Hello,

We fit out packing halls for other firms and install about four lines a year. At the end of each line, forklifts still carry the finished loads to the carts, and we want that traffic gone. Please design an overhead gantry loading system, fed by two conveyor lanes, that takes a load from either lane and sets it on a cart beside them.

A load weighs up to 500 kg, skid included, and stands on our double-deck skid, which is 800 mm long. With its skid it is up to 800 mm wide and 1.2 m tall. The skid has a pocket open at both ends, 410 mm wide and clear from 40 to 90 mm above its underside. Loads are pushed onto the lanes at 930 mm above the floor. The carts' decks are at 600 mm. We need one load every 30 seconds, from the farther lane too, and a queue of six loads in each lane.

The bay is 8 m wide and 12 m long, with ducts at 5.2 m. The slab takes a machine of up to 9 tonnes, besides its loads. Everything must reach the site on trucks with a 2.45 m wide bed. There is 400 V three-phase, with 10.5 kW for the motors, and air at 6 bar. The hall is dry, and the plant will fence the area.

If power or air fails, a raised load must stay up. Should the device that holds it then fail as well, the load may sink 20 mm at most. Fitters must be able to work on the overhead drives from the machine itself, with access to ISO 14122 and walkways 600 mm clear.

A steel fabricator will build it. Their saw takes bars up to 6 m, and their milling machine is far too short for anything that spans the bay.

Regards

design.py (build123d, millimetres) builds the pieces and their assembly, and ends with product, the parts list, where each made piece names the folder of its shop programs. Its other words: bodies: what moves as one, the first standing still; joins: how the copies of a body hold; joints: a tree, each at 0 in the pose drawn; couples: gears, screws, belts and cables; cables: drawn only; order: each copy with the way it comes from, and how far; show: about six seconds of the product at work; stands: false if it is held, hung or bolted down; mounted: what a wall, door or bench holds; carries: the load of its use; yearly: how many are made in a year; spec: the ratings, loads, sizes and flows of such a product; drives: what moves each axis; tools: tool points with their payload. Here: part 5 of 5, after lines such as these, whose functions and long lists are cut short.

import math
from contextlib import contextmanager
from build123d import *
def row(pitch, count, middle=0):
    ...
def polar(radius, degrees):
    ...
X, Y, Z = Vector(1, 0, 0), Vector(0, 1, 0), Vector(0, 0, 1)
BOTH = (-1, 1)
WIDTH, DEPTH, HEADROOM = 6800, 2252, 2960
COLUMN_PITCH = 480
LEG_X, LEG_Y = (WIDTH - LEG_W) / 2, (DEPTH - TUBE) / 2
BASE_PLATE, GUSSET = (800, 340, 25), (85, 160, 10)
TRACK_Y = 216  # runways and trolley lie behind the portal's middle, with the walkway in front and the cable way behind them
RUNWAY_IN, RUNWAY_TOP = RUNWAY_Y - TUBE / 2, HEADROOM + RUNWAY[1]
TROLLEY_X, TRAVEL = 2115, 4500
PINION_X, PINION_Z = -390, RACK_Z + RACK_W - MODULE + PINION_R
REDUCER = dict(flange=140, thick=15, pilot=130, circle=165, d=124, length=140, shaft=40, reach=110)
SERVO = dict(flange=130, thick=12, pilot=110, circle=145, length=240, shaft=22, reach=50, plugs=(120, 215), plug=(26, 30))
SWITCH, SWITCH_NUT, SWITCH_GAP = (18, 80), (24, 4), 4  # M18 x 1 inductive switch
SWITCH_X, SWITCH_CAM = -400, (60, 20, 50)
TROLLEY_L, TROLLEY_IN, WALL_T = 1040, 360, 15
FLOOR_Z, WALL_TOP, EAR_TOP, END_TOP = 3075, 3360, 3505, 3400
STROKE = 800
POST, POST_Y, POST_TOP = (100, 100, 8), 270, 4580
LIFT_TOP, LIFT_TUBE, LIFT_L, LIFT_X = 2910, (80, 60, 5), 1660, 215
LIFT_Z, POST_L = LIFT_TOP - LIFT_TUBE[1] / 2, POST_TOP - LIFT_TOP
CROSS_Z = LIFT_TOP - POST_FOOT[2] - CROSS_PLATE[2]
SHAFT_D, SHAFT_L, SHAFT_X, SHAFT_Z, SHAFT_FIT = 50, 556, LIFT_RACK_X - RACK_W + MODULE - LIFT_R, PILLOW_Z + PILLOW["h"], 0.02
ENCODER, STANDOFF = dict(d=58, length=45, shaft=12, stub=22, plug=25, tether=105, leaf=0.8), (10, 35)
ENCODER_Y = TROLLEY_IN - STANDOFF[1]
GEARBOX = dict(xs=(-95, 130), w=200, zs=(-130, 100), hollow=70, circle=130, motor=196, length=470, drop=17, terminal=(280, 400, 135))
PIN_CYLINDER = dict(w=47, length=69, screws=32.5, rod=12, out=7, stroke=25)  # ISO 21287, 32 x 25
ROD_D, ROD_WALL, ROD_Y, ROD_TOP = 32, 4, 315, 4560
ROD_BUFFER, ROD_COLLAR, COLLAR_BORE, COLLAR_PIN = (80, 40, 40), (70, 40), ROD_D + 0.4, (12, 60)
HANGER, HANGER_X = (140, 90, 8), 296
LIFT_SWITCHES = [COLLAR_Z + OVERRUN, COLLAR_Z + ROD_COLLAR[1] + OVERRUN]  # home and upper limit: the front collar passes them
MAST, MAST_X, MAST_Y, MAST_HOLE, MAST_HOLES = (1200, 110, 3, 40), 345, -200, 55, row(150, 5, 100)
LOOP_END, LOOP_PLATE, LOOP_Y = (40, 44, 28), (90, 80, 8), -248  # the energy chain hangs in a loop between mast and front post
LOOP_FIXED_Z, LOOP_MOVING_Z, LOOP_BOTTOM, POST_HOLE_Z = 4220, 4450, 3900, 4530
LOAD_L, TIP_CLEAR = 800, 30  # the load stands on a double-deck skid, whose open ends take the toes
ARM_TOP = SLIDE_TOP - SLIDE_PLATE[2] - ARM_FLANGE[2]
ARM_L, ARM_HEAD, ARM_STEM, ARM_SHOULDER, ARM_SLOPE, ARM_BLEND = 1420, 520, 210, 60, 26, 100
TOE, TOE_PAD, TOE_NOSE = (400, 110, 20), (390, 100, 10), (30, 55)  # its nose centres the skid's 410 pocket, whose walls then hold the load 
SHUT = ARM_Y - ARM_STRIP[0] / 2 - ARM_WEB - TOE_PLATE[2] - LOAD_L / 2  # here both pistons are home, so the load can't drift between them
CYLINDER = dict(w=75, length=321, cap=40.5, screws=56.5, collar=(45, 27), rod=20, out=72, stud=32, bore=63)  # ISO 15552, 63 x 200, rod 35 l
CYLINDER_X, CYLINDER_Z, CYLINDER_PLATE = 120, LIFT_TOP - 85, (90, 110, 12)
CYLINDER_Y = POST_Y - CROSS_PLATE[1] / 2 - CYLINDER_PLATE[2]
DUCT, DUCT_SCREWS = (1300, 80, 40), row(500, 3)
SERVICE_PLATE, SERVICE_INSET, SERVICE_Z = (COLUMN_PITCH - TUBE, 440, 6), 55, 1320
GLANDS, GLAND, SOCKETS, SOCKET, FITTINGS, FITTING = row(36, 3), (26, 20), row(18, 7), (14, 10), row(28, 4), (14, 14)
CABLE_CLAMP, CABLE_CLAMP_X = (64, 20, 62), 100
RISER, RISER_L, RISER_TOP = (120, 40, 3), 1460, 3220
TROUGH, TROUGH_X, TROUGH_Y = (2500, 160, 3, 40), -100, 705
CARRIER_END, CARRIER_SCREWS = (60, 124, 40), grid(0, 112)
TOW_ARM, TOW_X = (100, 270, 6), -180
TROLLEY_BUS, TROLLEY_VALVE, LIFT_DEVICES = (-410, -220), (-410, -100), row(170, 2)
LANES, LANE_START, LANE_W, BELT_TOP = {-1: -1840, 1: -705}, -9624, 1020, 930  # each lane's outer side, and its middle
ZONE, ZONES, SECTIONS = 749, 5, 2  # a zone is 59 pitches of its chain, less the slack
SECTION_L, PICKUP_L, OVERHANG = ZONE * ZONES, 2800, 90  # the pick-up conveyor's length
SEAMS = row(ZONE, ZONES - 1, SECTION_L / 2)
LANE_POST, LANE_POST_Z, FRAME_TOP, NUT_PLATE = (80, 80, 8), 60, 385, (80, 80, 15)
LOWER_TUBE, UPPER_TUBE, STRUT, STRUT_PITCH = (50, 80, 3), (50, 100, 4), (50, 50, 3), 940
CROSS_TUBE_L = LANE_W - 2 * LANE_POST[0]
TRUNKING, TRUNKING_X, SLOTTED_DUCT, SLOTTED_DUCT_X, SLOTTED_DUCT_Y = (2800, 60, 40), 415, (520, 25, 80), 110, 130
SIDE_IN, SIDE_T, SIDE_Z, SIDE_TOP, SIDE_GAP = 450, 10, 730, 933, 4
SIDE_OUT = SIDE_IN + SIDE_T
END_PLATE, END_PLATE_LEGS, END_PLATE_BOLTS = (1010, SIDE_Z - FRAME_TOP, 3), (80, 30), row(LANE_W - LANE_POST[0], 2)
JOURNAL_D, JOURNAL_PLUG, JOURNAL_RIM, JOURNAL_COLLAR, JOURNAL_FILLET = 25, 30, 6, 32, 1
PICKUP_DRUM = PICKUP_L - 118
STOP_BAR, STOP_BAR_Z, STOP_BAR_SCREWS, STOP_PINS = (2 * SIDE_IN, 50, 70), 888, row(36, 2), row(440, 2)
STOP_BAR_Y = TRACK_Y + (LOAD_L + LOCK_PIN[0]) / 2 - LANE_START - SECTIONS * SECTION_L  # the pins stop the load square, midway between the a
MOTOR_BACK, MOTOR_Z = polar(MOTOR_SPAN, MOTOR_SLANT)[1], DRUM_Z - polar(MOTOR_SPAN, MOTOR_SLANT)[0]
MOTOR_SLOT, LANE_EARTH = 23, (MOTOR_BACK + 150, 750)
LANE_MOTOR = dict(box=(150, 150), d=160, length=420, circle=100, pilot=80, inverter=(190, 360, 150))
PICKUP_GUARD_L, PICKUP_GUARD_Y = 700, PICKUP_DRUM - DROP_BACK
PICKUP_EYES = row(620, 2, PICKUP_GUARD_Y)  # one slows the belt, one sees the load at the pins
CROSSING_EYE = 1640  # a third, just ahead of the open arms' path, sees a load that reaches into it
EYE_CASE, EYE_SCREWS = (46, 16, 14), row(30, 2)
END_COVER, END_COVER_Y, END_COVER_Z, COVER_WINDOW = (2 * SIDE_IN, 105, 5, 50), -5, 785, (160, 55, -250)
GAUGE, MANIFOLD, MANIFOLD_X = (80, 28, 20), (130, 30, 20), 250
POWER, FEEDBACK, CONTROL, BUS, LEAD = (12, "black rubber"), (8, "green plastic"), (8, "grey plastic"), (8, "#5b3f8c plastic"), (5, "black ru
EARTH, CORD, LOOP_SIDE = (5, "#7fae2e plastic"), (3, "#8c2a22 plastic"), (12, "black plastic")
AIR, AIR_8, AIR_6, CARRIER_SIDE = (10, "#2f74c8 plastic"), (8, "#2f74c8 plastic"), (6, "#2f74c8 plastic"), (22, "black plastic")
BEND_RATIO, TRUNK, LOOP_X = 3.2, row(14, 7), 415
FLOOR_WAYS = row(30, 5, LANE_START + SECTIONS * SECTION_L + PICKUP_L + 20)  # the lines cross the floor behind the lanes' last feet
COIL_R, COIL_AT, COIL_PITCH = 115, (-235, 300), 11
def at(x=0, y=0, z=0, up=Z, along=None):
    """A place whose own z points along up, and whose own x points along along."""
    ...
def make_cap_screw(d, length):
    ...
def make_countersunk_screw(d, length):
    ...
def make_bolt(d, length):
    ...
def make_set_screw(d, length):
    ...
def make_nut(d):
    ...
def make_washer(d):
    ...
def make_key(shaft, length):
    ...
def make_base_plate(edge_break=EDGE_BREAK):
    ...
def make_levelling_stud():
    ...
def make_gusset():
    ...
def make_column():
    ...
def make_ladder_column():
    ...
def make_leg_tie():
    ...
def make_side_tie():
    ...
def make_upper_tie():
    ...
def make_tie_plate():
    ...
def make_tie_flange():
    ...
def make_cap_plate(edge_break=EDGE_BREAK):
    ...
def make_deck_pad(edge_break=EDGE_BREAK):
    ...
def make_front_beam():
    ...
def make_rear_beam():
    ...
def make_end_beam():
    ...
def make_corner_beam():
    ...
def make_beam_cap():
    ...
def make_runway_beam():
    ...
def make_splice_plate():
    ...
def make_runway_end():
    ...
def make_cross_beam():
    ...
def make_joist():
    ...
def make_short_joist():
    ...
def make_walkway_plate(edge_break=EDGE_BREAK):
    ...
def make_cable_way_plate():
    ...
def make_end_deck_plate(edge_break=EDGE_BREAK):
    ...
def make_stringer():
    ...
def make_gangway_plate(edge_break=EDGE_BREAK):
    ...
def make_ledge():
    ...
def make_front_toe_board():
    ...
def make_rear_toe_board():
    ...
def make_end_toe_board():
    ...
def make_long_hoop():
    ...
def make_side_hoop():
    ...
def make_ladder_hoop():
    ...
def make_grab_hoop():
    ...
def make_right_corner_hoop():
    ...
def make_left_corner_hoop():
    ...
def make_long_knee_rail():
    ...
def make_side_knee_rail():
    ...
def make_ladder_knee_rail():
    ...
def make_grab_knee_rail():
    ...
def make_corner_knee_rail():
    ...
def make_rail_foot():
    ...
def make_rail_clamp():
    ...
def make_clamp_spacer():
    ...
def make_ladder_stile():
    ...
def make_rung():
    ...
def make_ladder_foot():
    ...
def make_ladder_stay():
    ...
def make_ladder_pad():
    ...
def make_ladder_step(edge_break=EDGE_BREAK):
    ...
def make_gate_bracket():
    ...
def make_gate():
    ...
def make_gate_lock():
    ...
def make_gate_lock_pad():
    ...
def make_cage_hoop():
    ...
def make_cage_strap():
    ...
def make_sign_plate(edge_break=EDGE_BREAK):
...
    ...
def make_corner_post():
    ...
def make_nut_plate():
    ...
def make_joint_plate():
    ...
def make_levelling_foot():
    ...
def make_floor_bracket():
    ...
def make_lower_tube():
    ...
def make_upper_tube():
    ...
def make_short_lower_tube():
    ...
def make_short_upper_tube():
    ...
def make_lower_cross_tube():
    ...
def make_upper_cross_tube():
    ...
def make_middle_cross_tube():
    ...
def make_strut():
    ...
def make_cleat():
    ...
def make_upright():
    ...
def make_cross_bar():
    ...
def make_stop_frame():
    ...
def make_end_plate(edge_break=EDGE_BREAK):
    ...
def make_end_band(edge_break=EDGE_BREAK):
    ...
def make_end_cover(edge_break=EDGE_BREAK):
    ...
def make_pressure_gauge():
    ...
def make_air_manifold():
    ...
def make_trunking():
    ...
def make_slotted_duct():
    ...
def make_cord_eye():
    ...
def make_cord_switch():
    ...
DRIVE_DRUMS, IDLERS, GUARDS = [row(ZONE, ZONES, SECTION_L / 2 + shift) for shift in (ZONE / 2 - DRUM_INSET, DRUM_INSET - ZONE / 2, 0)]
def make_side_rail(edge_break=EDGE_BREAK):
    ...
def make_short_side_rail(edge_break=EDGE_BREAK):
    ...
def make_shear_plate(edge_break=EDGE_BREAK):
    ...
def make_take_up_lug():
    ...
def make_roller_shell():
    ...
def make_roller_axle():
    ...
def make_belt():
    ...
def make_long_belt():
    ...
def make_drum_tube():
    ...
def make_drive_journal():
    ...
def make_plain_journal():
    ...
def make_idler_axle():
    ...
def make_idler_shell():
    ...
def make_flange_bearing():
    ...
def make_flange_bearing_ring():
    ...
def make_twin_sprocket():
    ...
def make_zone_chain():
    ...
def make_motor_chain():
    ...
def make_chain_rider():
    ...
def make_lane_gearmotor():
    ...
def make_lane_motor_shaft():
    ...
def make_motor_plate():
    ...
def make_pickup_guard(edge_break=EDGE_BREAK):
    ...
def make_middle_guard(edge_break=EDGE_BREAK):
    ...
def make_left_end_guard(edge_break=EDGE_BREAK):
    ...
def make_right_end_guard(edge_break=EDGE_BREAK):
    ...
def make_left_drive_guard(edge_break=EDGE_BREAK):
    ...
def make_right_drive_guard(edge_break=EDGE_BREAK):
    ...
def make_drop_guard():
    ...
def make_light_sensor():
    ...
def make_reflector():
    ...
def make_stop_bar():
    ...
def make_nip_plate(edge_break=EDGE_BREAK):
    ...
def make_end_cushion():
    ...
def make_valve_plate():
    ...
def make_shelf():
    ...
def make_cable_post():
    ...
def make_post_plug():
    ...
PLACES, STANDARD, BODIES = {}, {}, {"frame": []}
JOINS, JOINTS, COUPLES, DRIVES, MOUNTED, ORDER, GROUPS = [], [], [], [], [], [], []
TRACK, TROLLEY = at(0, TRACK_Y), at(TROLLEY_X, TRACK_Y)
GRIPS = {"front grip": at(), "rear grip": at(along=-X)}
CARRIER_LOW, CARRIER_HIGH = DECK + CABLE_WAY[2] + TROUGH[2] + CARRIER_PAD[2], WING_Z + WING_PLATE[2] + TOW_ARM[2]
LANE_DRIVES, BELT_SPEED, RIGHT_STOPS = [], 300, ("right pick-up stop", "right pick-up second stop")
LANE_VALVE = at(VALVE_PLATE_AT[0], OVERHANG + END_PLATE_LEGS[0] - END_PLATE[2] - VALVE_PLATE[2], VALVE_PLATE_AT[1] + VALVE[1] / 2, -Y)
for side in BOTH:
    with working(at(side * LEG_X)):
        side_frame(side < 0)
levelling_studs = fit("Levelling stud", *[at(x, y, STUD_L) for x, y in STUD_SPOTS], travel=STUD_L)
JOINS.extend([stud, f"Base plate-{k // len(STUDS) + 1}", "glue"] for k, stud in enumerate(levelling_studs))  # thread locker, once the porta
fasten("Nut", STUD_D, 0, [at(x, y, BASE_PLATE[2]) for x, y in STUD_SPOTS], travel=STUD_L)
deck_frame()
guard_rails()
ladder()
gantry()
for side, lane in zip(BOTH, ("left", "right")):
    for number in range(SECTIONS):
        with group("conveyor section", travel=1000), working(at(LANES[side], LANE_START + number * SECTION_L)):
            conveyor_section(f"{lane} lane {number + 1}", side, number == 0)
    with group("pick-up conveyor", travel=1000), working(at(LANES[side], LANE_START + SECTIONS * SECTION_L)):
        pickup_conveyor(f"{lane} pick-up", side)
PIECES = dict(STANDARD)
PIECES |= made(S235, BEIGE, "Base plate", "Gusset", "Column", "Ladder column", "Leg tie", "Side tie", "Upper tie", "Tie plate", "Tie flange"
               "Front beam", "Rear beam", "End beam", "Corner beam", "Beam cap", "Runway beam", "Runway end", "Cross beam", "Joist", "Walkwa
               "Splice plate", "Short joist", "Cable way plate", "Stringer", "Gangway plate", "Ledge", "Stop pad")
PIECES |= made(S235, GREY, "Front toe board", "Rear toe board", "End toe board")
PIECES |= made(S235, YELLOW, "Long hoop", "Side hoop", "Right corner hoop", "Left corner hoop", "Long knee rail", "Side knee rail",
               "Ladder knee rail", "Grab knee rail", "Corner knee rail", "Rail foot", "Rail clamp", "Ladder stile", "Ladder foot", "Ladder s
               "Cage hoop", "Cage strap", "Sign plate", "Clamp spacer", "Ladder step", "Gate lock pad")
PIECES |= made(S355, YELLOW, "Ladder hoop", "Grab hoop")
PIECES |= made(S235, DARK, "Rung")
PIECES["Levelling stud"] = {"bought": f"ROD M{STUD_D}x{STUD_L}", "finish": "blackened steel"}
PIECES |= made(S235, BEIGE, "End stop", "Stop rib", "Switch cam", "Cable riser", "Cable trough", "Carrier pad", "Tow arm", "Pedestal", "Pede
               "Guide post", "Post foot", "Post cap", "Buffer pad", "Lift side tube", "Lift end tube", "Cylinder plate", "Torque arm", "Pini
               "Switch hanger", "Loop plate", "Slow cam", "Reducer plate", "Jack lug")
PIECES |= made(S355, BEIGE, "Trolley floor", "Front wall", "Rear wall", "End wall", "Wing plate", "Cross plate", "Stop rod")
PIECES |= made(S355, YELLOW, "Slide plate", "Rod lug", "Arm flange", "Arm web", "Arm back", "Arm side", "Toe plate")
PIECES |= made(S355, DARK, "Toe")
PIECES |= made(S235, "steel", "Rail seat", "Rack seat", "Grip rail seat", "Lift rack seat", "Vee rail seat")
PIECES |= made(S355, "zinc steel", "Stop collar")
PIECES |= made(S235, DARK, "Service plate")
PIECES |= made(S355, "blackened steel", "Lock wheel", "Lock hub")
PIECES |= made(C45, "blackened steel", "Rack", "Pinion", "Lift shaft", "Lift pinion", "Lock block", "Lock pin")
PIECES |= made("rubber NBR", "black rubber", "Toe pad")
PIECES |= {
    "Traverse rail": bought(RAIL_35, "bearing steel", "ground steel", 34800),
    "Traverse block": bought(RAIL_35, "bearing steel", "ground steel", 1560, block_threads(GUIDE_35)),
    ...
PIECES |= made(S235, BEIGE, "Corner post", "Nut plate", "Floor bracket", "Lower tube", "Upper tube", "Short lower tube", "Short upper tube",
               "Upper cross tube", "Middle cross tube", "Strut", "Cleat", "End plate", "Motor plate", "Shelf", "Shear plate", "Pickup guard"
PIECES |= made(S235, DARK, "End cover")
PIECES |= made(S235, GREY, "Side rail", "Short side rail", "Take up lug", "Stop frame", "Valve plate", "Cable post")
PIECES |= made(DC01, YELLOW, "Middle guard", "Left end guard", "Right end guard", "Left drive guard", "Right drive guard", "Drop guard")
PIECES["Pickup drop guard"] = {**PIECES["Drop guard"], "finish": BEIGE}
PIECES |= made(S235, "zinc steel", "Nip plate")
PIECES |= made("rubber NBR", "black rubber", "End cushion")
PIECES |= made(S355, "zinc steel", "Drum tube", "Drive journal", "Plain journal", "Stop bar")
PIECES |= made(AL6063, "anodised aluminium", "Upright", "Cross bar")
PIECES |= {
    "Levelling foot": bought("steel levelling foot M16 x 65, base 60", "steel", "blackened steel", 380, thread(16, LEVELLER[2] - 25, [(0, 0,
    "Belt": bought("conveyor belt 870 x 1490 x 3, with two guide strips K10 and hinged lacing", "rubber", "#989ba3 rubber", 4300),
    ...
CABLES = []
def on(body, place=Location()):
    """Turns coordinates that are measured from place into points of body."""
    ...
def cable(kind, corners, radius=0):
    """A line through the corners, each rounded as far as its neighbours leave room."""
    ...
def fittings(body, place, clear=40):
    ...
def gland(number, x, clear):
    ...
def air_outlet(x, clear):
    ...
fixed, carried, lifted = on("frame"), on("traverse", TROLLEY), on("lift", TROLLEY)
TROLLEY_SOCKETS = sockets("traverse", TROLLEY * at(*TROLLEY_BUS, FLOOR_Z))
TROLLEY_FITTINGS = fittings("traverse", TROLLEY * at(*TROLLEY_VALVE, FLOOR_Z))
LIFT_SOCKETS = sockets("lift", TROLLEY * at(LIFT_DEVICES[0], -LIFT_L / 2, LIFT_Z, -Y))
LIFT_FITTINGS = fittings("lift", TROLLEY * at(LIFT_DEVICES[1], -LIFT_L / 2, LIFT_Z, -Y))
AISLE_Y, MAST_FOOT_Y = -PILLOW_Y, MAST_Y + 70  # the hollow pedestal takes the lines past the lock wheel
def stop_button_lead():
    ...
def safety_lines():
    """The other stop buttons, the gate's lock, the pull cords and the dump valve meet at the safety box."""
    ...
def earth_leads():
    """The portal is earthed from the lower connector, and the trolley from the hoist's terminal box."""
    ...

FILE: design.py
def trunk_lines():
    """From the connectors up the riser, along the trough and through the cable carrier to the trolley."""
    low, high = CARRIER_LOW + CARRIER_END[2] / 2, CARRIER_HIGH + CARRIER_END[2] / 2
    riser_x, riser_y = COLUMN_PITCH / 2 - LEG_X, (DEPTH + RISER[1]) / 2
    plug_z, plug_ys = PINION_Z + SERVO["flange"] / 2 + SERVO["plug"][1], [TROLLEY_IN - REDUCER["length"] - z for z in SERVO["plugs"]]
    box_x, box_z, encoder_y = SHAFT_X + GEARBOX["terminal"][0], SHAFT_Z + GEARBOX["terminal"][2] - 22, ENCODER_Y - ENCODER["plug"]
    xs, track = [2 * TOW_X - offset for offset in TRUNK], on("frame", TRACK)
    to_plug = lambda x, y, over: carried((x, 300, high), (x, 200, plug_z + over), (PINION_X, y, plug_z + over), (PINION_X, y, plug_z))
    lines = [
        (FEEDBACK, gland(0, GLANDS[2], 45), carried((xs[0], 250, high), (SHAFT_X, 250, box_z), (SHAFT_X, encoder_y, box_z), (SHAFT_X, encoder_y, SHAFT_Z + ENCODER["d"] / 2 + 15))),
        (POWER, gland(0, GLANDS[1], 45), carried((xs[1], 0, high), (0, 0, high), (box_x - 60, 0, box_z), (box_x, 0, box_z))),
        (CONTROL, gland(0, GLANDS[0], 45), carried((xs[2], TROLLEY_BUS[1], high)) + TROLLEY_SOCKETS[13][::-1]),
        (AIR, air_outlet(15, 45) + fixed((-LEG_X, riser_y - 60, SERVICE_Z + 90), (-LEG_X, riser_y - 60, SERVICE_Z + 170)), carried((xs[3], TROLLEY_VALVE[1], high)) + TROLLEY_FITTINGS[7][::-1]),
        (BUS, gland(1, GLANDS[2], 45), carried((xs[4], TROLLEY_BUS[1], high)) + TROLLEY_SOCKETS[12][::-1]),
        (FEEDBACK, gland(1, GLANDS[1], 45), to_plug(xs[5], plug_ys[1], 65)),
        (POWER, gland(1, GLANDS[0], 45), to_plug(xs[6], plug_ys[0], 50)),
    ]
    for (kind, start, end), offset, x in zip(lines, TRUNK, xs):
        u, y = riser_x + offset, TROUGH_Y + offset
        climb = fixed((start[-1][1].X, riser_y, SERVICE_Z + 245), (u, riser_y, RISER_TOP - RISER_L - 70 - offset), (u, riser_y, RISER_TOP + 50), (u, LEG_Y, RISER_TOP + 50),
                      (u, LEG_Y, low)) + track((u, y, low), (0, y, low))
        cable(kind, start + climb + carried((LOOP_X, y, low), (LOOP_X + 70, y, (low + high) / 2), (LOOP_X, y, high), (x, y, high)) + end)
    for y in row(CARRIER_END[1], 2, TROUGH_Y):  # the carrier's two side bands, without their links
        ends = CARRIER_END[0] / 2
        cable(CARRIER_SIDE, track((ends, y, low)) + carried((LOOP_X + 70, y, low), (LOOP_X + 70, y, high), (TOW_X + ends, y, high)), (high - low) / 2)


def trolley_lines():
    plug, box = SWITCH[1] + 14, iter(TROLLEY_SOCKETS)
    *traverse, (low_x, low_z) = WALL_SWITCHES
    for x, z in traverse:
        y = SWITCH_CAM[2] + SWITCH_GAP - RUNWAY_IN + plug
        cable(LEAD, carried((x, y, z), (x, y + 30, z), (x, y + 55, max(z, FLOOR_Z + 85))) + next(box)[::-1])
    tail, level = LIFT_X + ROD_COLLAR[0] / 2 + SWITCH_GAP + plug, FLOOR_Z + 38
    for z, s in zip(LIFT_SWITCHES, BOTH):
        x, y, aisle = tail + 30 + 4 * s, MAST_Y - 4, AISLE_Y + 14 * s
        cable(LEAD, carried((tail, -ROD_Y, z), (x, -ROD_Y, z), (x, y, z), (x, y, level), (HANGER_X - 30, y, level), (CABLE_CLAMP_X + 40, aisle, level), (LOCK_X, aisle, level),
                            (LOCK_X - 40, aisle, level + 45)) + next(box)[::-1])
    y = -ROD_Y - ROD_COLLAR[0] / 2 - SWITCH_GAP - plug + 6  # an angled plug, drawn straight
    cable(LEAD, carried((low_x + 6, y, low_z), (LEAD_HOLE[0], y, low_z), (LEAD_HOLE[0], AISLE_Y, low_z), (LOCK_X, AISLE_Y, low_z)) + next(box)[::-1])
    cable(LEAD, next(box) + TROLLEY_FITTINGS[0][::-1])
    for height, s, outlet in zip(LOCK_PINS, BOTH, TROLLEY_FITTINGS[5:]):
        side, x, y = FLOOR_Z + height + s * PIN_CYLINDER["w"] / 2, LOCK_X - 70, LOCK_FACE - 35
        cable(AIR_6, carried((LOCK_X, LOCK_FACE + 9, side + s * 14), (LOCK_X, LOCK_FACE + 9, side + s * 36), (x + 25, LOCK_FACE + 9, side + s * 36), (x, y, side + s * 20)) + outlet[::-1])
        reed = (LOCK_X + 10 * s, LOCK_FACE + 22)
        cable(LEAD, carried((*reed, side + s * 3), (*reed, side + s * 26), (x + 15, reed[1], side + s * 26), (x + 15, y, side + s * 26), (x + 15, AISLE_Y, SHAFT_Z - 70)) + next(box)[::-1])


def lift_lines():
    """Bus and air climb the mast, hang in the energy chain, and run down inside the front post to the frame's front end."""
    front, under, over, rise = -LIFT_L / 2, CROSS_Z - 30, FLOOR_Z + MAST[0] + 25, 18
    xs, mouth = (HANGER_X - rise, POST[0] / 2 + rise), LOOP_END[0] / 2
    radius = (xs[0] - xs[1]) / 2
    for kind, start, end, s in ((BUS, TROLLEY_SOCKETS[11], LIFT_SOCKETS[13], 1), (AIR_8, TROLLEY_FITTINGS[3], LIFT_FITTINGS[7], -1)):
        x, y, z, mast = 5 * s, LOOP_Y - 5 * s, FLOOR_Z + 20 + 5 * s, (MAST_X + 5 * s, AISLE_Y)
        climb = carried((LOCK_X - 50, AISLE_Y, z + 70), (LOCK_X, AISLE_Y, z), (CABLE_CLAMP_X + 30, AISLE_Y, z), (LIFT_X, MAST_FOOT_Y, z), (mast[0], MAST_FOOT_Y, z), (*mast, z + 90), (*mast, over), (xs[0], y, over))
        bend = [(xs[1] + radius + u, y, LOOP_BOTTOM + radius + v) for u, v in (polar(radius / math.cos(math.pi / 16), -11.25 - 22.5 * k) for k in range(8))]
        down = [(xs[1], y, LOOP_MOVING_Z + mouth + 5), (xs[1] + 8, -POST_Y - x, POST_HOLE_Z), (0, -POST_Y - x, POST_HOLE_Z), (x, -POST_Y, LIFT_TOP), (x, -POST_Y, under), (x, front - 120 - 2 * x, under)]
        cable(kind, start + climb + lifted(*bend, *down) + end[::-1])
    for y in row(LOOP_END[1] - LOOP_SIDE[0], 2, LOOP_Y):  # the chain's two side bands, without their links
        cable(LOOP_SIDE, carried((xs[0], y, LOOP_FIXED_Z - mouth)) + lifted((xs[0], y, LOOP_BOTTOM), (xs[1], y, LOOP_BOTTOM), (xs[1], y, LOOP_MOVING_Z - mouth)), radius)
    cable(LEAD, LIFT_SOCKETS[12] + LIFT_FITTINGS[4][::-1])
    outlets, inputs, duct_x = iter(LIFT_FITTINGS), iter(LIFT_SOCKETS[3::-1]), -LIFT_X - LIFT_TUBE[0] / 2 - DUCT[2] / 2
    for half, s in zip(GRIPS.values(), (1, -1)):
        cylinder, side = on("lift", TROLLEY * half * at(CYLINDER_X, -CYLINDER_Y, CYLINDER_Z, -Y)), -CYLINDER["w"] / 2
        for lane, depth in ((24, CYLINDER["cap"] / 2), (15, CYLINDER["length"] - CYLINDER["cap"] / 2)):
            cable(AIR_8, next(outlets) + lifted((s * lane, front - 90, CYLINDER_Z - 15), (s * lane, front, CYLINDER_Z)) + cylinder((lane - CYLINDER_X, 0, -depth), (side - 30, 0, -depth)))
        for lane, depth in ((42, 60), (36, CYLINDER["length"] - 60)):
            back = DUCT[0] / 2 + lane
            straight = lifted((lane, front - 70, under), (lane, front, under + 8))
            by_duct = lifted((duct_x, front - 80, LIFT_Z), (duct_x, back, LIFT_Z - 30), (duct_x, back, LIFT_TOP + 4), (-lane, back, LIFT_TOP + 4), (-lane, POST_Y + 130, under + 8))
            cable(LEAD, next(inputs) + (straight if s > 0 else by_duct) + cylinder((lane - CYLINDER_X, 18, -depth), (side - 3, 0, -depth)))


def lane_lines(outer, feed):
    """Power runs on the floor from gearmotor to gearmotor; each one's box takes the light sensors, reed switches and earth of its deck."""
    near, box_z, floor = SIDE_OUT - LANE_MOTOR["inverter"][0], (LANE_MOTOR["d"] - 40) / 2, POWER[0] / 2
    sections = [on("frame", at(LANES[outer], LANE_START + k * SECTION_L)) for k in range(SECTIONS + 1)]
    drums = [DRIVE_DRUMS[-1]] * SECTIONS + [PICKUP_DRUM]
    boxes = [y - MOTOR_BACK - 88 for y in drums]
    drop = lambda k, x: sections[k]((outer * x, boxes[k], MOTOR_Z - box_z), (outer * x, boxes[k], floor))
    cable(POWER, feed(LANES[outer] + outer * (near - 30), floor) + drop(2, near - 30)[::-1])
    cable(POWER, drop(2, near - 85) + drop(1, near - 85)[::-1])
    cable(POWER, drop(1, near - 30) + drop(0, near - 30)[::-1])
    for section, drum, box in zip(sections, drums, boxes):
        x, y, z = outer * (near - 70), drum - LANE_EARTH[0], LANE_EARTH[1]
        cable(EARTH, section((x, box, MOTOR_Z + box_z), (x, box, z), (outer * (SIDE_IN - 50), y, z), (outer * (SIDE_IN - 6), y, z)))
    edge, z = outer * (SIDE_IN + SIDE_T / 2), SIDE_TOP + EYE_CASE[2] / 2
    for section, box in zip(sections[:SECTIONS], boxes):
        for k, y in enumerate(SEAMS):
            x, level, entry = edge - outer * 30, SIDE_Z - 20 - 7 * k, outer * (near - 25 - 40 * k)
            cable(LEAD, section((edge - outer * EYE_CASE[1] / 2, y, z), (x, y, z), (x, y, level), (x, box - 230, level), (entry, box - 75, MOTOR_Z), (entry, box - 17, MOTOR_Z)))
    pickup, motor_y, level = sections[-1], PICKUP_DRUM - MOTOR_BACK, SIDE_Z - 20
    plug_in = lambda s, k: pickup(*[(outer * (near - 25 - 40 * k), motor_y + s * dy, MOTOR_Z) for dy in (160, 105)])
    for s, y in zip(BOTH, PICKUP_EYES):
        x, past = edge + outer * 40, PICKUP_GUARD_Y + s * (PICKUP_GUARD_L / 2 + 15)
        cable(LEAD, pickup((edge, y + s * EYE_CASE[0] / 2, z), (edge, past, z), (x, past, z), (x, past, level), (outer * near, past, level)) + plug_in(s, 0))
    start = CROSSING_EYE + EYE_CASE[0] / 2
    x, past = edge + outer * 40, start + 32
    cable(LEAD, pickup((edge, start, z), (edge, past, z), (x, past, z), (x, past, level), (outer * near, past, level)) + plug_in(-1, 1))
    for k, x in enumerate(STOP_PINS, 1):
        side, y, reed = x - PIN_CYLINDER["w"] / 2, STOP_BAR_Y + 10, STOP_BAR_Z - STOP_BAR[2] / 2 - 45
        cable(LEAD, pickup((side - 3, y, reed), (side - 25, y, reed), (side - 25, y, level)) + plug_in(1, k))


def floor_feed(start, y):
    """From the service plate down past the base plate, and across the floor behind the lanes."""
    u, v, _ = start[-1][1]
    return lambda x, z: start + fixed((u, v, 4 * BASE_PLATE[2]), (u, LEG_Y - BASE_PLATE[1] / 2 - 120, z), (u, y, z), (x, y, z))

def stop_lines():
    """Air and signal go to the valve at the left lane's near end, and from there to the stop pins."""
    left, right = (on("frame", at(LANES[s], LANE_START)) for s in BOTH)
    valve = fittings("frame", at(LANES[-1], LANE_START) * LANE_VALVE)
    shelf, inside, front = LANE_POST_Z + LOWER_TUBE[1] + 5, CROSS_TUBE_L / 2 - 15, OVERHANG - 10

    def coil(start, step, count, out=0):
        spots = [polar(COIL_R / math.cos(math.pi / 8), start + step * k) for k in range(count)]
        return left(*[(COIL_AT[0] + x, front - out - COIL_PITCH * k / 8, COIL_AT[1] + z) for k, (x, z) in enumerate(spots)])

    start = air_outlet(-15, 45)
    start += fixed((start[-1][1].X, LEG_Y + 65, start[-1][1].Z))
    cable(AIR, floor_feed(start, FLOOR_WAYS[3])(LANES[-1] + 60, 5) + left((60, 600, 5), (60, 250, shelf + 100), (60, front - 36, shelf + 100)) + coil(270, -45, 20, 36) + valve[4][::-1], COIL_R - 2)
    duct_end, duct_z = SLOTTED_DUCT_X + SLOTTED_DUCT[0] / 2 + 28, shelf + 45
    through_duct = left((300, 600, 4), (duct_end, 250, duct_z), (duct_end, SLOTTED_DUCT_Y, duct_z), (-200, SLOTTED_DUCT_Y, duct_z), (-200, front + 5, shelf + 100))
    cable(CONTROL, floor_feed(gland(2, GLANDS[1], 45), FLOOR_WAYS[1])(LANES[-1] + 300, 4) + through_duct + valve[0][::-1])
    behind = OVERHANG + END_PLATE_LEGS[0] + 30
    under_end = left((-100, front - 20, shelf + 110), (-100, behind, shelf + 110), (MANIFOLD_X, behind, END_COVER_Z), (MANIFOLD_X, END_COVER_Y, END_COVER_Z))
    cable(AIR_6, valve[3] + under_end)
    cable(AIR_6, left(*[(x, y, END_COVER_Z) for x, y in ((MANIFOLD_X - 40, END_COVER_Y), (MANIFOLD_X - 40, front), (0, front), (0, END_COVER_Y + GAUGE[2]))]))
    stop_y, stop_z = SECTIONS * SECTION_L + STOP_BAR_Y, STOP_BAR_Z - STOP_BAR[2] / 2 - 9
    for k, pin in enumerate(STOP_PINS):
        x, y, side = inside - 10 * k, OVERHANG + 12 + 10 * k, pin - PIN_CYLINDER["w"] / 2 - 14
        back = lambda lane, x: lane((x, stop_y, shelf), (side - 50, stop_y, shelf), (side - 50, stop_y, stop_z), (side, stop_y, stop_z))
        cable(AIR_8, valve[1 + k] + coil(45, -45, 4, 9 * k) + left((-x, y, shelf)) + back(left, -x), COIL_R / 2)
        across = left((0, y, shelf + 9 * k), (x, y, shelf + 9 * k), (x, 220 + y, shelf + 9 * k))
        edge, z = LANE_W / 2 + 14, FRAME_TOP - 18 - 9 * k
        over = right((-edge, 220 + y, shelf + 9 * k), (-edge, 200, z), (-edge, front - 12, z), (edge, front - 12, z), (edge, 200, z), (edge, 400, shelf + 9 * k), (x, 400, shelf + 9 * k))
        cable(AIR_8, valve[5 + k] + coil(90, 45, 5, 9 * k + 18) + across + over + back(right, x), COIL_R / 3)


stop_button_lead()
safety_lines()
earth_leads()
trunk_lines()
trolley_lines()
lift_lines()
lane_lines(-1, floor_feed(gland(2, GLANDS[0], 45), FLOOR_WAYS[0]))
lane_lines(1, floor_feed(gland(2, GLANDS[2], 45), FLOOR_WAYS[2]))
stop_lines()


def placed(name, piece):
    return [place * piece for place in PLACES[name]]


if __name__ == "__main__":
    assembly = Compound(children=[
        *placed("Base plate", make_base_plate()),  # Base plate
        *placed("Ladder column", make_ladder_column()),  # Ladder column
        *placed("Gusset", make_gusset()),  # Gusset
        *placed("Leg tie", make_leg_tie()),  # Leg tie
        *placed("Tie plate", make_tie_plate()),  # Tie plate
        *placed("Cap plate", make_cap_plate()),  # Cap plate
        *placed("Stop pad", make_stop_pad()),  # Stop pad
        *placed("Stop button", make_stop_button()),  # Stop button
        *placed("Side tie", make_side_tie()),  # Side tie
        *placed("Column", make_column()),  # Column
        *placed("Service plate", make_service_plate()),  # Service plate
        *placed("Cable riser", make_cable_riser()),  # Cable riser
        *placed("Upper tie", make_upper_tie()),  # Upper tie
        *placed("Tie flange", make_tie_flange()),  # Tie flange
        *placed("Levelling stud", make_levelling_stud()),  # Levelling stud
        *placed("Runway beam", make_runway_beam()),  # Runway beam
        *placed("Joist", make_joist()),  # Joist
        *placed("Short joist", make_short_joist()),  # Short joist
        *placed("Front beam", make_front_beam()),  # Front beam
        *placed("Runway end", make_runway_end()),  # Runway end
        *placed("Splice plate", make_splice_plate()),  # Splice plate
        *placed("Corner beam", make_corner_beam()),  # Corner beam
        *placed("Beam cap", make_beam_cap()),  # Beam cap
        *placed("Deck pad", make_deck_pad()),  # Deck pad
        *placed("Rail seat", make_rail_seat()),  # Rail seat
        *placed("Ledge", make_ledge()),  # Ledge
        *placed("Switch cam", make_switch_cam()),  # Switch cam
        *placed("Slow cam", make_slow_cam()),  # Slow cam
        *placed("Cross beam", make_cross_beam()),  # Cross beam
        *placed("Rear beam", make_rear_beam()),  # Rear beam
        *placed("Rack seat", make_rack_seat()),  # Rack seat
        *placed("Stringer", make_stringer()),  # Stringer
        *placed("Gangway plate", make_gangway_plate()),  # Gangway plate
        *placed("End beam", make_end_beam()),  # End beam
        *placed("End stop", make_end_stop()),  # End stop
        *placed("Stop rib", make_stop_rib()),  # Stop rib
        *placed("End deck plate", make_end_deck_plate()),  # End deck plate
        *placed("End toe board", make_end_toe_board()),  # End toe board
        *placed("Walkway plate", make_walkway_plate()),  # Walkway plate
        *placed("Cable way plate", make_cable_way_plate()),  # Cable way plate
        *placed("Cable trough", make_cable_trough()),  # Cable trough
        *placed("Carrier pad", make_carrier_pad()),  # Carrier pad
        *placed("Front toe board", make_front_toe_board()),  # Front toe board
        *placed("Rear toe board", make_rear_toe_board()),  # Rear toe board
        *placed("Long hoop", make_long_hoop()),  # Long hoop
        *placed("Long knee rail", make_long_knee_rail()),  # Long knee rail
        *placed("Rail foot", make_rail_foot()),  # Rail foot
        *placed("Right corner hoop", make_right_corner_hoop()),  # Right corner hoop
        *placed("Corner knee rail", make_corner_knee_rail()),  # Corner knee rail
        *placed("Side hoop", make_side_hoop()),  # Side hoop
        *placed("Side knee rail", make_side_knee_rail()),  # Side knee rail
        *placed("Left corner hoop", make_left_corner_hoop()),  # Left corner hoop
        *placed("Ladder hoop", make_ladder_hoop()),  # Ladder hoop
        *placed("Ladder knee rail", make_ladder_knee_rail()),  # Ladder knee rail
        *placed("Grab hoop", make_grab_hoop()),  # Grab hoop
        *placed("Grab knee rail", make_grab_knee_rail()),  # Grab knee rail
        *placed("Gate lock pad", make_gate_lock_pad()),  # Gate lock pad
        *placed("Gate lock", make_gate_lock()),  # Gate lock
        *placed("Gate bracket", make_gate_bracket()),  # Gate bracket
        *placed("Gate", make_gate()),  # Gate
        *placed("Rail clamp", make_rail_clamp()),  # Rail clamp
        *placed("Clamp spacer", make_clamp_spacer()),  # Clamp spacer
        *placed("Ladder foot", make_ladder_foot()),  # Ladder foot
        *placed("Ladder stile", make_ladder_stile()),  # Ladder stile
        *placed("Ladder stay", make_ladder_stay()),  # Ladder stay
        *placed("Ladder pad", make_ladder_pad()),  # Ladder pad
        *placed("Rung", make_rung()),  # Rung
        *placed("Ladder step", make_ladder_step()),  # Ladder step
        *placed("Cage hoop", make_cage_hoop()),  # Cage hoop
        *placed("Cage strap", make_cage_strap()),  # Cage strap
        *placed("Sign plate", make_sign_plate()),  # Sign plate
        *placed("Rail dowel", make_rail_dowel()),  # Rail dowel
        *placed("Traverse rail", make_traverse_rail()),  # Traverse rail
        *placed("Traverse block", make_traverse_block()),  # Traverse block
        *placed("Rack", make_rack()),  # Rack
        *placed("Rack dowel", make_rack_dowel()),  # Rack dowel
        *placed("Buffer", make_buffer()),  # Buffer
        *placed("Carrier end", make_carrier_end()),  # Carrier end
        *placed("Connector", make_connector()),  # Connector
        *placed("Air unit", make_air_unit()),  # Air unit
        *placed("Dump valve", make_dump_valve()),  # Dump valve
        *placed("Safety box", make_safety_box()),  # Safety box
        *placed("Trolley floor", make_trolley_floor()),  # Trolley floor
        *placed("Pedestal", make_pedestal()),  # Pedestal
        *placed("Pedestal pad", make_pedestal_pad()),  # Pedestal pad
        *placed("Torque lug", make_torque_lug()),  # Torque lug
        *placed("Cable mast", make_cable_mast()),  # Cable mast
        *placed("Switch hanger", make_switch_hanger()),  # Switch hanger
        *placed("Loop plate", make_loop_plate()),  # Loop plate
        *placed("Front wall", make_front_wall()),  # Front wall
        *placed("Rear wall", make_rear_wall()),  # Rear wall
        *placed("End wall", make_end_wall()),  # End wall
        *placed("Wing plate", make_wing_plate()),  # Wing plate
        *placed("Tow arm", make_tow_arm()),  # Tow arm
        *placed("Pinion guard", make_pinion_guard()),  # Pinion guard
        *placed("Pinion cover", make_pinion_cover()),  # Pinion cover
        *placed("Pinion tray", make_pinion_tray()),  # Pinion tray
        *placed("Pinion apron", make_pinion_apron()),  # Pinion apron
        *placed("Grommet", make_grommet()),  # Grommet
        *placed("Jack lug", make_jack_lug()),  # Jack lug
        *placed("Guide stud", make_guide_stud()),  # Guide stud
        *placed("Guide wheel", make_guide_wheel()),  # Guide wheel
        *placed("Lock block", make_lock_block()),  # Lock block
        *placed("Pin cylinder", make_pin_cylinder()),  # Pin cylinder
        *placed("Pin cylinder rod", make_pin_cylinder_rod()),  # Pin cylinder rod
        *placed("Lock pin", make_lock_pin()),  # Lock pin
        *placed("Fieldbus box", make_fieldbus_box()),  # Fieldbus box
        *placed("Valve", make_valve()),  # Valve
        *placed("Cable clamp", make_cable_clamp()),  # Cable clamp
        *placed("Reducer housing", make_reducer_housing()),  # Reducer housing
        *placed("Reducer output", make_reducer_output()),  # Reducer output
        *placed("Reducer input", make_reducer_input()),  # Reducer input
        *placed("Reducer plate", make_reducer_plate()),  # Reducer plate
        *placed("Pinion", make_pinion()),  # Pinion
        *placed("Servo motor", make_servo_motor()),  # Servo motor
        *placed("Servo rotor", make_servo_rotor()),  # Servo rotor
        *placed("Proximity switch", make_proximity_switch()),  # Proximity switch
        *placed("Switch nut", make_switch_nut()),  # Switch nut
        *placed("Rod buffer", make_rod_buffer()),  # Rod buffer
        *placed("Cross plate", make_cross_plate()),  # Cross plate
        *placed("Lift end tube", make_lift_end_tube()),  # Lift end tube
        *placed("Lift side tube", make_lift_side_tube()),  # Lift side tube
        *placed("Grip rail seat", make_grip_rail_seat()),  # Grip rail seat
        *placed("Buffer pad", make_buffer_pad()),  # Buffer pad
        *placed("Stop rod", make_stop_rod()),  # Stop rod
        *placed("Cylinder plate", make_cylinder_plate()),  # Cylinder plate
        *placed("Guide post", make_guide_post()),  # Guide post
        *placed("Post foot", make_post_foot()),  # Post foot
        *placed("Post cap", make_post_cap()),  # Post cap
        *placed("Lift rack seat", make_lift_rack_seat()),  # Lift rack seat
        *placed("Vee rail seat", make_vee_rail_seat()),  # Vee rail seat
        *placed("Eye bolt", make_eye_bolt()),  # Eye bolt
        *placed("Vee rail", make_vee_rail()),  # Vee rail
        *placed("Grip rail", make_grip_rail()),  # Grip rail
        *placed("Grip cylinder", make_grip_cylinder()),  # Grip cylinder
        *placed("Grip cylinder rod", make_grip_cylinder_rod()),  # Grip cylinder rod
        *placed("Rod joint", make_rod_joint()),  # Rod joint
        *placed("Slide plate", make_slide_plate()),  # Slide plate
        *placed("Rod lug", make_rod_lug()),  # Rod lug
        *placed("Dowel", make_dowel()),  # Dowel
        *placed("Grip block", make_grip_block()),  # Grip block
        *placed("Wiring duct", make_wiring_duct()),  # Wiring duct
        *placed("Stop collar", make_stop_collar()),  # Stop collar
        *placed("Collar pin", make_collar_pin()),  # Collar pin
        *placed("Rod plug", make_rod_plug()),  # Rod plug
        *placed("Lift shaft", make_lift_shaft()),  # Lift shaft
        *placed("Lift gearmotor", make_lift_gearmotor()),  # Lift gearmotor
        *placed("Lift hollow shaft", make_lift_hollow_shaft()),  # Lift hollow shaft
        *placed("Torque arm", make_torque_arm()),  # Torque arm
        *placed("Lock hub", make_lock_hub()),  # Lock hub
        *placed("Lock wheel", make_lock_wheel()),  # Lock wheel
        *placed("Pillow block", make_pillow_block()),  # Pillow block
        *placed("Pillow block ring", make_pillow_block_ring()),  # Pillow block ring
        *placed("Lift pinion", make_lift_pinion()),  # Lift pinion
        *placed("Encoder", make_encoder()),  # Encoder
        *placed("Encoder hub", make_encoder_hub()),  # Encoder hub
        *placed("Standoff", make_standoff()),  # Standoff
        *placed("Loop end", make_loop_end()),  # Loop end
        *placed("Arm web", make_arm_web()),  # Arm web
        *placed("Arm side", make_arm_side()),  # Arm side
        *placed("Arm back", make_arm_back()),  # Arm back
        *placed("Arm flange", make_arm_flange()),  # Arm flange
        *placed("Toe plate", make_toe_plate()),  # Toe plate
        *placed("Toe", make_toe()),  # Toe
        *placed("Toe pad", make_toe_pad()),  # Toe pad
        *placed("Corner post", make_corner_post()),  # Corner post
        *placed("Nut plate", make_nut_plate()),  # Nut plate
        *placed("Joint plate", make_joint_plate()),  # Joint plate
        *placed("Lower tube", make_lower_tube()),  # Lower tube
        *placed("Upper tube", make_upper_tube()),  # Upper tube
        *placed("Strut", make_strut()),  # Strut
        *placed("Cleat", make_cleat()),  # Cleat
        *placed("Lower cross tube", make_lower_cross_tube()),  # Lower cross tube
        *placed("Upper cross tube", make_upper_cross_tube()),  # Upper cross tube
        *placed("Middle cross tube", make_middle_cross_tube()),  # Middle cross tube
        *placed("Trunking", make_trunking()),  # Trunking
        *placed("Slotted duct", make_slotted_duct()),  # Slotted duct
        *placed("Levelling foot", make_levelling_foot()),  # Levelling foot
        *placed("Floor bracket", make_floor_bracket()),  # Floor bracket
        *placed("End plate", make_end_plate()),  # End plate
        *placed("End band", make_end_band()),  # End band
        *placed("Valve plate", make_valve_plate()),  # Valve plate
        *placed("Side rail", make_side_rail()),  # Side rail
        *placed("Take up lug", make_take_up_lug()),  # Take up lug
        *placed("Roller axle", make_roller_axle()),  # Roller axle
        *placed("Roller shell", make_roller_shell()),  # Roller shell
        *placed("Upright", make_upright()),  # Upright
        *placed("Drum tube", make_drum_tube()),  # Drum tube
        *placed("Drive journal", make_drive_journal()),  # Drive journal
        *placed("Plain journal", make_plain_journal()),  # Plain journal
        *placed("Idler axle", make_idler_axle()),  # Idler axle
        *placed("Idler shell", make_idler_shell()),  # Idler shell
        *placed("Flange bearing", make_flange_bearing()),  # Flange bearing
        *placed("Flange bearing ring", make_flange_bearing_ring()),  # Flange bearing ring
        *placed("Belt", make_belt()),  # Belt
        *placed("Twin sprocket", make_twin_sprocket()),  # Twin sprocket
        *placed("Motor plate", make_motor_plate()),  # Motor plate
        *placed("Lane gearmotor", make_lane_gearmotor()),  # Lane gearmotor
        *placed("Lane motor shaft", make_lane_motor_shaft()),  # Lane motor shaft
        *placed("Motor chain", make_motor_chain()),  # Motor chain
        *placed("Zone chain", make_zone_chain()),  # Zone chain
        *placed("Chain rider", make_chain_rider()),  # Chain rider
        *placed("End cover", make_end_cover()),  # End cover
        *placed("Pressure gauge", make_pressure_gauge()),  # Pressure gauge
        *placed("Air manifold", make_air_manifold()),  # Air manifold
        *placed("Left end guard", make_left_end_guard()),  # Left end guard
        *placed("Middle guard", make_middle_guard()),  # Middle guard
        *placed("Right drive guard", make_right_drive_guard()),  # Right drive guard
        *placed("Drop guard", make_drop_guard()),  # Drop guard
        *placed("Light sensor", make_light_sensor()),  # Light sensor
        *placed("Reflector", make_reflector()),  # Reflector
        *placed("Cord eye", make_cord_eye()),  # Cord eye
        *placed("Shelf", make_shelf()),  # Shelf
        *placed("Cable post", make_cable_post()),  # Cable post
        *placed("Post plug", make_post_plug()),  # Post plug
        *placed("Short lower tube", make_short_lower_tube()),  # Short lower tube
        *placed("Short upper tube", make_short_upper_tube()),  # Short upper tube
        *placed("Shear plate", make_shear_plate()),  # Shear plate
        *placed("Short side rail", make_short_side_rail()),  # Short side rail
        *placed("Long belt", make_long_belt()),  # Long belt
        *placed("Stop bar", make_stop_bar()),  # Stop bar
        *placed("Nip plate", make_nip_plate()),  # Nip plate
        *placed("End cushion", make_end_cushion()),  # End cushion
        *placed("Pickup guard", make_pickup_guard()),  # Pickup guard
        *placed("Pickup drop guard", make_drop_guard()),  # Pickup drop guard
        *placed("Cord switch", make_cord_switch()),  # Cord switch
        *placed("Cross bar", make_cross_bar()),  # Cross bar
        *placed("Stop frame", make_stop_frame()),  # Stop frame
        *placed("Right end guard", make_right_end_guard()),  # Right end guard
        *placed("Left drive guard", make_left_drive_guard()),  # Left drive guard
        *placed("Bolt M10x100", make_bolt(10, 100)),  # Bolt M10x100
        *placed("Bolt M10x20", make_bolt(10, 20)),  # Bolt M10x20
        *placed("Bolt M10x22", make_bolt(10, 22)),  # Bolt M10x22
        *placed("Bolt M10x60", make_bolt(10, 60)),  # Bolt M10x60
        *placed("Bolt M14x25", make_bolt(14, 25)),  # Bolt M14x25
        *placed("Bolt M16x30", make_bolt(16, 30)),  # Bolt M16x30
        *placed("Bolt M16x50", make_bolt(16, 50)),  # Bolt M16x50
        *placed("Bolt M20x35", make_bolt(20, 35)),  # Bolt M20x35
        *placed("Bolt M8x16", make_bolt(8, 16)),  # Bolt M8x16
        *placed("Bolt M8x20", make_bolt(8, 20)),  # Bolt M8x20
        *placed("Bolt M8x25", make_bolt(8, 25)),  # Bolt M8x25
        *placed("Bolt M8x40", make_bolt(8, 40)),  # Bolt M8x40
        *placed("Bolt M8x50", make_bolt(8, 50)),  # Bolt M8x50
        *placed("Bolt M8x60", make_bolt(8, 60)),  # Bolt M8x60
        *placed("Bolt M8x80", make_bolt(8, 80)),  # Bolt M8x80
        *placed("Cap screw M10x25", make_cap_screw(10, 25)),  # Cap screw M10x25
        *placed("Cap screw M10x30", make_cap_screw(10, 30)),  # Cap screw M10x30
        *placed("Cap screw M10x35", make_cap_screw(10, 35)),  # Cap screw M10x35
        *placed("Cap screw M12x40", make_cap_screw(12, 40)),  # Cap screw M12x40
        *placed("Cap screw M16x40", make_cap_screw(16, 40)),  # Cap screw M16x40
        *placed("Cap screw M5x12", make_cap_screw(5, 12)),  # Cap screw M5x12
        *placed("Cap screw M5x25", make_cap_screw(5, 25)),  # Cap screw M5x25
        *placed("Cap screw M5x45", make_cap_screw(5, 45)),  # Cap screw M5x45
        *placed("Cap screw M5x80", make_cap_screw(5, 80)),  # Cap screw M5x80
        *placed("Cap screw M6x12", make_cap_screw(6, 12)),  # Cap screw M6x12
        *placed("Cap screw M6x16", make_cap_screw(6, 16)),  # Cap screw M6x16
        *placed("Cap screw M6x22", make_cap_screw(6, 22)),  # Cap screw M6x22
        *placed("Cap screw M6x8", make_cap_screw(6, 8)),  # Cap screw M6x8
        *placed("Cap screw M8x20", make_cap_screw(8, 20)),  # Cap screw M8x20
        *placed("Cap screw M8x25", make_cap_screw(8, 25)),  # Cap screw M8x25
        *placed("Cap screw M8x30", make_cap_screw(8, 30)),  # Cap screw M8x30
        *placed("Cap screw M8x50", make_cap_screw(8, 50)),  # Cap screw M8x50
        *placed("Countersunk screw M10x25", make_countersunk_screw(10, 25)),  # Countersunk screw M10x25
        *placed("Countersunk screw M12x35", make_countersunk_screw(12, 35)),  # Countersunk screw M12x35
        *placed("Countersunk screw M6x16", make_countersunk_screw(6, 16)),  # Countersunk screw M6x16
        *placed("Key 12x8x56", make_key(REDUCER["shaft"], 56)),  # Key 12x8x56
        *placed("Key 14x9x140", make_key(SHAFT_D, 140)),  # Key 14x9x140
        *placed("Key 14x9x56", make_key(SHAFT_D, 56)),  # Key 14x9x56
        *placed("Key 8x7x36", make_key(JOURNAL_D, 36)),  # Key 8x7x36
        *placed("Nut M10", make_nut(10)),  # Nut M10
        *placed("Nut M16", make_nut(16)),  # Nut M16
        *placed("Nut M20", make_nut(20)),  # Nut M20
        *placed("Nut M8", make_nut(8)),  # Nut M8
        *placed("Set screw M4x6", make_set_screw(4, 6)),  # Set screw M4x6
        *placed("Set screw M6x12", make_set_screw(6, 12)),  # Set screw M6x12
        *placed("Set screw M8x12", make_set_screw(8, 12)),  # Set screw M8x12
        *placed("Set screw M8x8", make_set_screw(8, 8)),  # Set screw M8x8
        *placed("Washer M10", make_washer(10)),  # Washer M10
        *placed("Washer M16", make_washer(16)),  # Washer M16
    ])

product = {
    "name": "Overhead gantry loading system",
    "yearly": 4,
    "pieces": PIECES,
    "bodies": BODIES,
    "joins": JOINS,  # dowels (m6), spring pins, grommets and plugs are pressed in, but drawn at their holes' size
    "joints": JOINTS,
    "couples": COUPLES,  # the pinion runs over all five racks, of which one is named
    "drives": DRIVES,
    "tools": [{"on": "Cross plate-1", "at": [TROLLEY_X, TRACK_Y, ARM_TOP - ARM_L + 2 * TOE[2] + TOE_PAD[2]], "payload_kg": 500}],
    # Supply, all from the control cabinet, which has a breaker for each rail and plugs in at the three connectors on the rear left leg:
    #   400 V 16 A, servo drive: traverse motor (14 A peak) with its 24 V brake, one hybrid cable; its encoder has a cable of its own.
    #   400 V 16 A, hoist inverter with braking resistor, and brake contactor: lift gearmotor (14 A peak) and brake; the shaft encoder has its own cable.
    #   400 V 10 A a lane, contactor: one power and bus line, looped through the inverters of its three gearmotors (3 A peak each).
    #   24 V 4 A and fieldbus: the trolley's box (seven limit, slow-down and home switches, lock valves, four reed switches), then the lift
    #     frame's (grip valves, four reed switches). Light sensors and the stop pins' reed switches go to the lane inverters; the stop valves have their own cable.
    #   24 V 2 A and safe fieldbus: the safety box (two stop buttons on the front legs, one on the deck, the gate's lock, two pull cords, the dump
    #     valve and its pressure switch). Its free sockets are for the plant's fence doors and light curtains round the portal.
    #   Earth: a core in each power cable, and a lead to a screw of its own on the portal, the trolley and each belt deck.
    #   These and the rear leg's stop button go to the safety PLC on two channels. It cuts the grip valves' 24 V, so that they centre and the check
    #     valves hold the arms; it ramps the motors down, takes their torque off and lets both brakes close; then it dumps the air, and springs set all pins.
    #   The hoist inverter stops if its torque leaves the window between the empty frame's weight (set down) and 1.1 times the rated load.
    #   Air at 6 bar: through the lockable filter regulator and the dump valve to the lock, grip and stop valves.
    "cables": CABLES,
    "order": ORDER,  # painting after welding, and thread locker on all that has no lock nut, are no steps of it
    "show": [
        {"move": {"traverse": LANES[1] - TROLLEY_X, **dict.fromkeys(RIGHT_STOPS, PIN_CYLINDER["stroke"]), **{name: 360 for name in LANE_DRIVES}}, "seconds": 2},
        {"move": {"lift": BELT_TOP + TIP_CLEAR - ARM_TOP + ARM_L}, "seconds": 0.8},
        {"move": {**dict.fromkeys(GRIPS, SHUT), **dict.fromkeys(RIGHT_STOPS, 0)}, "seconds": 0.6},
        {"move": {"lift": 0}, "seconds": 0.8},
        {"move": {"traverse": 0}, "seconds": 2},
        {"move": {"lift": -STROKE}, "seconds": 1.2},
        {"move": {name: 0 for name in GRIPS}, "seconds": 0.6},
    ],
    "carries": [{"on": ["Toe pad-1", "Toe pad-2"], "newtons": 4900}],
    "stands": False,
    "mounted": MOUNTED,  # the floor holds base plates and brackets by anchors, which are left out
    "spec": {"grams": 7_000_000, "volts": 400, "watts": 10500},
}
